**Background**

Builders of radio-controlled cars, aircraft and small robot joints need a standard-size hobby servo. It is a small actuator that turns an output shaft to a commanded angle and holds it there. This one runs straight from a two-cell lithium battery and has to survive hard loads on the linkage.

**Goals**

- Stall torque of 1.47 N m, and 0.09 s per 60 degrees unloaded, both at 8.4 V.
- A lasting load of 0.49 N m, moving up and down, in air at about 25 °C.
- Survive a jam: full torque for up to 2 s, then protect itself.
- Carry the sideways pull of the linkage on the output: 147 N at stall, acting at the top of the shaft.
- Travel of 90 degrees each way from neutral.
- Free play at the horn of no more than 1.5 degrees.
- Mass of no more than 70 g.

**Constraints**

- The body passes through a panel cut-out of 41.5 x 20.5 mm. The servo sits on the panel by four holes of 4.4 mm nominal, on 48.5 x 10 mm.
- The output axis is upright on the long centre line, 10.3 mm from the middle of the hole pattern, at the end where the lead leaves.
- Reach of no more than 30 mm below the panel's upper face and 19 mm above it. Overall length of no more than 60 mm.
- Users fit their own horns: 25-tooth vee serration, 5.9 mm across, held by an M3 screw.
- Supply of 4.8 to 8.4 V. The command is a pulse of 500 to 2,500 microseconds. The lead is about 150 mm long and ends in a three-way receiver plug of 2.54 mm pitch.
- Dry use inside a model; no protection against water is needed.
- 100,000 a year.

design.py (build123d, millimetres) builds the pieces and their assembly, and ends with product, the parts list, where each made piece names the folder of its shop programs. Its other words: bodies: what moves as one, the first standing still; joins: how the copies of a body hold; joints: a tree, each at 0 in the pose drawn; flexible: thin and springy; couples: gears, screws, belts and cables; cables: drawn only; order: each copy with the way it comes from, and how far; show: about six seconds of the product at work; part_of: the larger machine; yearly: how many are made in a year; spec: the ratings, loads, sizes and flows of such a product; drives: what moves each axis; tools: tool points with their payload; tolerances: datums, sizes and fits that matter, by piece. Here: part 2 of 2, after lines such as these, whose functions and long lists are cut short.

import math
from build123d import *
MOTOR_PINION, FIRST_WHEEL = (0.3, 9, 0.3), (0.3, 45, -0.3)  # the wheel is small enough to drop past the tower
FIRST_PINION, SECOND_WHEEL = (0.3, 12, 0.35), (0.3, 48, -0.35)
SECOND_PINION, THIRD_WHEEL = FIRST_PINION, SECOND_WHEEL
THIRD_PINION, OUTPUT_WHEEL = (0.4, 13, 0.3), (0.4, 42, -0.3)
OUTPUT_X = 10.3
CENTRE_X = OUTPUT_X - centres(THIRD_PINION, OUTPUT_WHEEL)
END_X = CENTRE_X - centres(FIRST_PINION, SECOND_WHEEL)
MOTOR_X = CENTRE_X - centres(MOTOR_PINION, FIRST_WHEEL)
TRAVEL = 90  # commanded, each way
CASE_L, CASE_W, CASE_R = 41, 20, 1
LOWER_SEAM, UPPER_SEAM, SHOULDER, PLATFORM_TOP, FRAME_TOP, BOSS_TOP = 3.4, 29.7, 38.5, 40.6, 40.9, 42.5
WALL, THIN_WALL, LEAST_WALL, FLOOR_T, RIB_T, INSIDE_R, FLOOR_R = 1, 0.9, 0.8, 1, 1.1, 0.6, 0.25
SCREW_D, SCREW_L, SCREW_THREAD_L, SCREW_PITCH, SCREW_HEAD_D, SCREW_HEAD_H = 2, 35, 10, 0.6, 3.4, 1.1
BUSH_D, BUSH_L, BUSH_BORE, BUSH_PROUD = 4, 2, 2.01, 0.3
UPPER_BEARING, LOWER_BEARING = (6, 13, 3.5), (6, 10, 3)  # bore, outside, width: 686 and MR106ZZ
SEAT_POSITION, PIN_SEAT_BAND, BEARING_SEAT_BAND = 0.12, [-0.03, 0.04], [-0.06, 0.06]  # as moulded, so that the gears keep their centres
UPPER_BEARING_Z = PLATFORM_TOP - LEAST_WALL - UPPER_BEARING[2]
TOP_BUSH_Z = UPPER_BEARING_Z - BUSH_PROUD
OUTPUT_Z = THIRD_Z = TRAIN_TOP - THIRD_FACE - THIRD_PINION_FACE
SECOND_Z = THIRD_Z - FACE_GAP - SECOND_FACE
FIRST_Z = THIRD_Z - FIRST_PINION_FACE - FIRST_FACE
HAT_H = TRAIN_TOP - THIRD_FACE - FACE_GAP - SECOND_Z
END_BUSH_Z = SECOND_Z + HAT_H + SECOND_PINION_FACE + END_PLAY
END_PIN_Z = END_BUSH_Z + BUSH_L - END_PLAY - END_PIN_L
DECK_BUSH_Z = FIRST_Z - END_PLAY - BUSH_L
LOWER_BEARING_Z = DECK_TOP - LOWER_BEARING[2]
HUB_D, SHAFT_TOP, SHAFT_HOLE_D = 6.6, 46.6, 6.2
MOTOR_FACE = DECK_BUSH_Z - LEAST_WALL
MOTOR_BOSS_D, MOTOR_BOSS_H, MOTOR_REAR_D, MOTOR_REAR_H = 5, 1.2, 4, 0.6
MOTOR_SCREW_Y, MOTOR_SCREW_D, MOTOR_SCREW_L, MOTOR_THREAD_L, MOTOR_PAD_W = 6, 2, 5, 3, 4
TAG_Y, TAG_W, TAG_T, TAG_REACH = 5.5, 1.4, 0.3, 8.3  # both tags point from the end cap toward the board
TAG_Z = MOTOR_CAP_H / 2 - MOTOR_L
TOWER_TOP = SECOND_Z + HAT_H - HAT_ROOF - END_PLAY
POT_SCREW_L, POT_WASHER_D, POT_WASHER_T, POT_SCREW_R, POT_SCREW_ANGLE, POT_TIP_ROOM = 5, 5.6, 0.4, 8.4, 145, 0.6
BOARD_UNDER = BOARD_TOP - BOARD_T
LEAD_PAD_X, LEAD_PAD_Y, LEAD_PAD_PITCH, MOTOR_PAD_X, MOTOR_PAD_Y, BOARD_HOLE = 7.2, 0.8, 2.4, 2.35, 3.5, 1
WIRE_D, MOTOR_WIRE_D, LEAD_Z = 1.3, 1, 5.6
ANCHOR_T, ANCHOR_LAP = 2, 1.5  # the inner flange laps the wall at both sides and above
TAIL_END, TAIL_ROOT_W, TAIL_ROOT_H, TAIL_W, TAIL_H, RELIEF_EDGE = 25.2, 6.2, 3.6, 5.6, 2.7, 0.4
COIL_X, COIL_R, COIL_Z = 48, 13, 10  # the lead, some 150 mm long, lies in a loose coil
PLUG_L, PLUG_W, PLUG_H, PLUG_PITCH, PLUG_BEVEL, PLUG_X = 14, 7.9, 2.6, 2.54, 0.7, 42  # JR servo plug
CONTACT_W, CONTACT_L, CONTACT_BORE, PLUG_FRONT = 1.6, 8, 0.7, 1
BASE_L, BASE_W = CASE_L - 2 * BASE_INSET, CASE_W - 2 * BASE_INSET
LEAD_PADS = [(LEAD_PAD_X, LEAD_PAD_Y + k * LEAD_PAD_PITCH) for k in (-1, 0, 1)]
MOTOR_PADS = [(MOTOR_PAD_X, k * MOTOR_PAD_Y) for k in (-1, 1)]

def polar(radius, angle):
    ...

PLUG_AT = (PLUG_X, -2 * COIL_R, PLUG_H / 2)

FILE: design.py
def lead_wire(k, colour):
    """One wire of the flat lead, from its hole in the board to its contact in the plug."""
    y, turns = k * WIRE_D, 6
    way = [["case", [*LEAD_PADS[k + 1], BOARD_UNDER], [0, 0, -1]],
           ["case", [LEAD_PAD_X + BOARD_UNDER - LEAD_Z, LEAD_PADS[k + 1][1], LEAD_Z], [1, 0, 0]],
           ["case", [BASE_L / 2 - WALL - ANCHOR_T, y, LEAD_Z], [1, 0, 0]],
           ["case", [TAIL_END, y, LEAD_Z], [1, 0, 0]]]
    for quarter in range(turns + 1):
        angle = math.pi / 2 * (1 - quarter)
        dx, dy = polar(COIL_R + y, angle)
        z = COIL_Z + (PLUG_H / 2 - COIL_Z) * quarter / turns
        way.append(["case", [COIL_X + dx, dy - COIL_R, z], [math.sin(angle), -math.cos(angle), 0]])
    way.append(["case", [PLUG_X - PLUG_L + PLUG_FRONT + CONTACT_L, PLUG_AT[1] - k * PLUG_PITCH, PLUG_H / 2], [-1, 0, 0]])
    return {"d": WIRE_D, "finish": colour + " plastic", "through": way}


def motor_wire(pad, colour):
    """From its tag up to its hole in the board."""
    (x, y), tag_x, tag_z = pad, MOTOR_X + TAG_REACH, MOTOR_FACE + TAG_Z
    return {"d": MOTOR_WIRE_D, "finish": colour + " plastic", "through": [
        ["case", [tag_x, math.copysign(TAG_Y, y), tag_z], [1, 0, 0]],
        ["case", [x, y, BOARD_UNDER - 2 * MOTOR_WIRE_D], [0, 0, 1]],
        ["case", [x, y, BOARD_UNDER], [0, 0, 1]]]}


def tapping(length, thread_l):
    return [{"male": True, "d": SCREW_D, "pitch": -SCREW_PITCH, "from": [0, 0, thread_l - length], "to": [0, 0, -length]}]


def upright(name, x, z):
    return {"name": name, "type": "hinge", "on": "case", "moves": name, "at": [x, 0, z], "axis": [0, 0, 1]}


def mesh(follower, driver, pinion, wheel, between):
    return {"follows": follower, "drive": driver, "ratio": -wheel[1] / pinion[1], "between": between}


def gear_seats(centre, bearing, end, *pilots):
    """Tolerances of a case part: the seam, the centre pin's seat and the bearing's seat are its datums."""
    sized = [(centre, PIN_SEAT_BAND), (bearing, BEARING_SEAT_BAND), (end, PIN_SEAT_BAND)]
    return {"datums": [[0, (WALL - CASE_W) / 2, UPPER_SEAM], centre, bearing],
            "features": [*[{"at": at, "size": band, "position": SEAT_POSITION} for at, band in sized],
                         *[{"at": at, "position": SEAT_POSITION} for at in pilots]]}


CASE_PLASTIC = {"material": "PA6-GF30", "finish": "#3c4044 plastic"}
BRONZE = {"material": "phosphor bronze", "finish": "bronze"}
PINION_STEEL = {"material": "alloy steel 42CrMo4", "finish": "steel"}  # quenched and tempered bar, 30 HRC
MOTOR = "brushed DC motor 17 x 20.5, 8.4 V, 29500 rpm, 1.8 ohm, 2.5 mN m per A, class H with brushes and magnets to match"
POT = "servo potentiometer 13 mm, 5k linear, 220 degrees, flatted shaft, 7.7 mm board pins"
PLUG = "JR servo plug, 3 ways at 2.54 mm, 3 A lasting and 5 A for seconds, crimped on its lead"
MR106 = {"bought": "ball bearing MR106ZZ 6 x 10 x 3", "material": "bearing steel", "finish": "ground steel"}
B686 = {"bought": "ball bearing 618/6 (686 open) 6 x 13 x 3.5", "material": "bearing steel", "finish": "ground steel"}
HARD_PIN = {"material": "hardened steel, 60 HRC", "finish": "ground steel"}
ABOVE, BELOW = [0, 0, 1], [0, 0, -1]

product = {
    "name": "Standard-size high-voltage hobby servo",
    "yearly": 100000,
    "part_of": "radio-controlled model",
    "pieces": {
        "Top case": {"folder": "top_case", **CASE_PLASTIC},
        "Middle case": {"folder": "middle_case", **CASE_PLASTIC},
        "Bottom cover": {"folder": "bottom_cover", **CASE_PLASTIC},
        "Output gear": {"folder": "output_gear", **BRONZE},
        "First wheel": {"folder": "first_wheel", **BRONZE},
        "Second wheel": {"folder": "second_wheel", **BRONZE},
        "Third wheel": {"folder": "third_wheel", **BRONZE},
        "First pinion": {"folder": "first_pinion", **PINION_STEEL},
        "Second pinion": {"folder": "second_pinion", **PINION_STEEL},
        "Third pinion": {"folder": "third_pinion", **PINION_STEEL},
        "Potentiometer key": {"folder": "potentiometer_key", "material": "PA6", "finish": "white plastic"},
        "Strain relief": {"folder": "strain_relief", "material": "TPE", "finish": "black rubber"},
        "Label": {"folder": "label", "material": "PET", "finish": "#26282b plastic"},
        "Control board": {"folder": "control_board", "material": "FR4", "finish": "green plastic"},
        "Seal sticker": {"bought": "round self-adhesive seal label 8 mm", "material": "PET", "finish": "white plastic", "grams": 0.01, "flexible": True},
        "Motor": {"bought": MOTOR, "material": "steel", "finish": "zinc steel", "grams": 14.5,
                  "threads": [{"male": False, "d": MOTOR_SCREW_D, "pitch": 0.4, "from": [0, side * MOTOR_SCREW_Y, 0], "to": [0, side * MOTOR_SCREW_Y, -MOTOR_THREAD_L]} for side in (-1, 1)]},
        "Motor rotor": {"bought": MOTOR, "material": "steel", "finish": "steel", "grams": 6},
        "Motor pinion": {"bought": "brass motor pinion, module 0.3, 9 teeth, profile shift +0.3 (3.48 across), for a 1.5 mm shaft", "material": "brass", "finish": "brass", "grams": 0.1},
        "Pin bush": {"bought": "plain brass bush 2 x 4 x 2", "material": "brass", "finish": "brass", "grams": 0.15},
        "Potentiometer": {"bought": POT, "material": "PBT-GF30", "finish": "dark green plastic", "grams": 1.3},
        "Potentiometer shaft": {"bought": POT, "material": "brass", "finish": "nickel", "grams": 0.3},
        "Upper bearing inner ring": {**B686, "grams": 0.5},
        "Upper bearing outer ring": {**B686, "grams": 1.4},
        "Lower bearing inner ring": {**MR106, "grams": 0.2},
        "Lower bearing outer ring": {**MR106, "grams": 0.5},
        "Centre pin": {"bought": "needle roller 2 x 15.8, hardened and ground, DIN 5402", **HARD_PIN, "grams": 0.39},
        "End pin": {"bought": "needle roller 2 x 9.8, hardened and ground, DIN 5402", **HARD_PIN, "grams": 0.24},
        "Stop pin": {"bought": "slotted spring pin ISO 8752 2 x 6, heavy duty, 2.82 kN", "material": "spring steel", "finish": "oiled spring steel", "grams": 0.09, "flexible": True},
        "Case screw": {"bought": "pan-head tapping screw for plastics 2 x 35, cross recess", "material": "steel", "finish": "nickel", "grams": 0.87, "threads": tapping(SCREW_L, SCREW_THREAD_L)},
        "Potentiometer screw": {"bought": "washer-head tapping screw for plastics 2 x 5, cross recess", "material": "steel", "finish": "nickel", "grams": 0.2, "threads": tapping(POT_SCREW_L, POT_SCREW_L)},
        "Motor screw": {"bought": "ISO7045 M2x5"},
        "Plug housing": {"bought": PLUG, "material": "PA6", "finish": "black plastic", "grams": 0.2},
        "Plug contact": {"bought": PLUG, "material": "phosphor bronze", "finish": "gold", "grams": 0.07},
    },
    "bodies": {
        "case": ["Middle case-1"],
        "output": ["Output gear-1", "Stop pin-1", "Upper bearing inner ring-1", "Lower bearing inner ring-1", "Potentiometer key-1", "Potentiometer shaft-1"],
        "gear 3": ["Third wheel-1", "Third pinion-1"],
        "gear 2": ["Second wheel-1", "Second pinion-1"],
        "gear 1": ["First wheel-1", "First pinion-1"],
        "rotor": ["Motor rotor-1", "Motor pinion-1"],
    },
    "joins": [
        ["Motor pinion-1", "Motor rotor-1", "press"],
        ["First pinion-1", "First wheel-1", "press"],
        ["Second pinion-1", "Second wheel-1", "press"],
        ["Third pinion-1", "Third wheel-1", "press"],
        ["Stop pin-1", "Output gear-1", "press"],
        ["Potentiometer key-1", "Output gear-1", "press"],
        ["Potentiometer shaft-1", "Potentiometer key-1", "press"],
        ["Lower bearing outer ring-1", "Middle case-1", "press"],
        ["Upper bearing outer ring-1", "Top case-1", "press"],  # both are only snug in a wide moulding, where the hub traps them
        ["Pin bush-1", "Middle case-1", "press"],
        ["Pin bush-2", "Top case-1", "press"],
        ["Pin bush-3", "Top case-1", "press"],
        *[[f"Motor screw-{n}", "Motor-1", "glue"] for n in (1, 2)],  # thread locker
        ["Control board-1", "Potentiometer-1", "solder"],
        ["Label-1", "Top case-1", "glue"],
        ["Seal sticker-1", "Middle case-1", "glue"],
        ["Seal sticker-1", "Bottom cover-1", "glue"],
    ],
    "joints": [
        {**upright("output", OUTPUT_X, UPPER_BEARING_Z), "range": [-TRAVEL, TRAVEL]},
        upright("gear 3", CENTRE_X, THIRD_Z),
        upright("gear 2", END_X, SECOND_Z + HAT_H),
        upright("gear 1", CENTRE_X, FIRST_Z),
        upright("rotor", MOTOR_X, MOTOR_FACE),
    ],
    "couples": [
        mesh("gear 3", "output", THIRD_PINION, OUTPUT_WHEEL, ["Third pinion-1", "Output gear-1"]),
        mesh("gear 2", "gear 3", SECOND_PINION, THIRD_WHEEL, ["Second pinion-1", "Third wheel-1"]),
        mesh("gear 1", "gear 2", FIRST_PINION, SECOND_WHEEL, ["First pinion-1", "Second wheel-1"]),
        mesh("rotor", "gear 1", MOTOR_PINION, FIRST_WHEEL, ["Motor pinion-1", "First wheel-1"]),
    ],
    # Stalled at 3.2 A, where the controller caps it: 8 mN m x 258 x 0.81 = 1.67 N m, and 1.54 with stiff grease (0.745); 29500 rpm / 258 = 685 degrees a second.
    # The controller sums the square of the measured current, and holds a jammed or overworked motor to 0.9 A after 2 s.
    "drives": [{"joint": "output", "by": ["Motor-1", "Motor rotor-1"], "rated": 0.49, "peak": 1.47, "speed": 667, "brake": False}],
    "tools": [{"on": "Output gear-1", "at": [OUTPUT_X + 10, 0, SHAFT_TOP], "payload_kg": 5}],
    # Supply: 4.8 to 8.4 V from the receiver's battery, 3.2 A at stall, by the red and brown wires (22 AWG) to J1.
    # Logic rail: 4 V, 10 mA, from regulator U2; it feeds controller U1 and the potentiometer.
    # Command: the orange wire, J1 to U1's timer input. There is no holding brake and no stop button: cutting the supply stops it.
    # Motor: H-bridge Q1 to Q4 (30 V, 12 A), each gate driven on its own, over the current shunt R1; two wires (26 AWG) from M1.
    # Potentiometer: its three pins are soldered through the board at RV1, the wiper to U1's analogue input.
    "cables": [
        *[lead_wire(k, colour) for k, colour in ((-1, "#6b4030"), (0, "#c0281e"), (1, "#f08a24"))],
        *[motor_wire(pad, colour) for pad, colour in zip(MOTOR_PADS, ("red", "black"))],
    ],
    # Teeth and pins get a synthetic PTFE grease, NLGI 1, before the top case goes on; output and potentiometer meet at neutral.
    # The board comes with its motor wires and its lead, relief and plug; the pins and tags are then soldered from the open base.
    "order": [
        {"put": ["Middle case-1"]},
        {"put": ["Pin bush-1"], "from": ABOVE, "travel": 12},
        {"put": ["Lower bearing inner ring-1", "Lower bearing outer ring-1"], "from": ABOVE, "travel": 13},
        {"group": "motor", "steps": [{"put": ["Motor-1", "Motor rotor-1"]}, {"put": ["Motor pinion-1"], "from": ABOVE, "travel": 5}]},
        {"put": ["@motor"], "from": BELOW, "travel": 27},
        {"put": ["Motor screw-1", "Motor screw-2"], "from": ABOVE, "travel": 15},
        {"put": ["Centre pin-1", "End pin-1"], "from": ABOVE, "travel": 12},
        {"group": "gear 1", "steps": [{"put": ["First wheel-1"]}, {"put": ["First pinion-1"], "from": ABOVE, "travel": 4}]},
        {"put": ["@gear 1"], "from": ABOVE, "travel": 16},
        {"group": "gear 2", "steps": [{"put": ["Second wheel-1"]}, {"put": ["Second pinion-1"], "from": ABOVE, "travel": 4}]},
        {"put": ["@gear 2"], "from": ABOVE, "travel": 14},
        {"group": "output", "steps": [{"put": ["Output gear-1"]}, {"put": ["Stop pin-1", "Potentiometer key-1"], "from": BELOW, "travel": 12}]},
        {"put": ["@output"], "from": ABOVE, "travel": 19},
        {"group": "gear 3", "steps": [{"put": ["Third wheel-1"]}, {"put": ["Third pinion-1"], "from": BELOW, "travel": 4}]},
        {"put": ["@gear 3"], "from": ABOVE, "travel": 19},
        {"group": "top", "steps": [
            {"put": ["Top case-1"]},
            {"put": ["Pin bush-2", "Pin bush-3"], "from": BELOW, "travel": 13},
            {"put": ["Upper bearing inner ring-1", "Upper bearing outer ring-1"], "from": BELOW, "travel": 14}]},
        {"put": ["@top"], "from": ABOVE, "travel": 20},
        {"put": ["Potentiometer-1", "Potentiometer shaft-1"], "from": BELOW, "travel": 25},
        {"put": ["Potentiometer screw-1"], "from": BELOW, "travel": 22},
        {"group": "board and lead", "steps": [
            {"put": ["Control board-1"]},
            {"put": ["Strain relief-1"], "from": BELOW, "travel": 7},
            {"put": ["Plug housing-1", "Plug contact-1", "Plug contact-2", "Plug contact-3"], "from": BELOW, "travel": 5}]},
        {"put": ["@board and lead"], "from": BELOW, "travel": 10},
        {"put": ["Bottom cover-1"], "from": BELOW, "travel": 9},
        {"put": [f"Case screw-{n}" for n in range(1, 5)], "from": BELOW, "travel": 38},
        {"put": ["Label-1"], "from": ABOVE, "travel": 8},
        {"put": ["Seal sticker-1"], "from": [-1, 0, 0], "travel": 9},
    ],
    "show": [
        {"move": {"output": TRAVEL}, "seconds": 1.2},
        {"move": {"output": -TRAVEL}, "seconds": 2},
        {"move": {"output": TRAVEL / 3}, "seconds": 1.2},
        {"move": {"output": -TRAVEL / 3}, "seconds": 0.8},
        {"move": {"output": 0}, "seconds": 0.8},
    ],
    "tolerances": {
        "Middle case": gear_seats([CENTRE_X, 0, DECK_BUSH_Z + BUSH_L / 2], [OUTPUT_X, 0, LOWER_BEARING_Z + LOWER_BEARING[2] / 2],
                                  [END_X, 0, (END_PIN_Z + TOWER_TOP) / 2], [MOTOR_X, 0, MOTOR_FACE + MOTOR_BOSS_H / 2]),
        "Top case": gear_seats([CENTRE_X, 0, TOP_BUSH_Z + BUSH_L / 2], [OUTPUT_X, 0, UPPER_BEARING_Z + UPPER_BEARING[2] / 2],
                               [END_X, 0, END_BUSH_Z + BUSH_L / 2]),
    },
    "spec": {"grams": 66, "volts": 8.4, "mates": [["Output gear-1", "M3"]],
             "loads": [{"joint": "output", "newton_metres": 1.47}, {"on": "Output gear-1", "newtons": 147, "way": [0, 1, 0], "at": [OUTPUT_X, 0, SHAFT_TOP]}]},
}
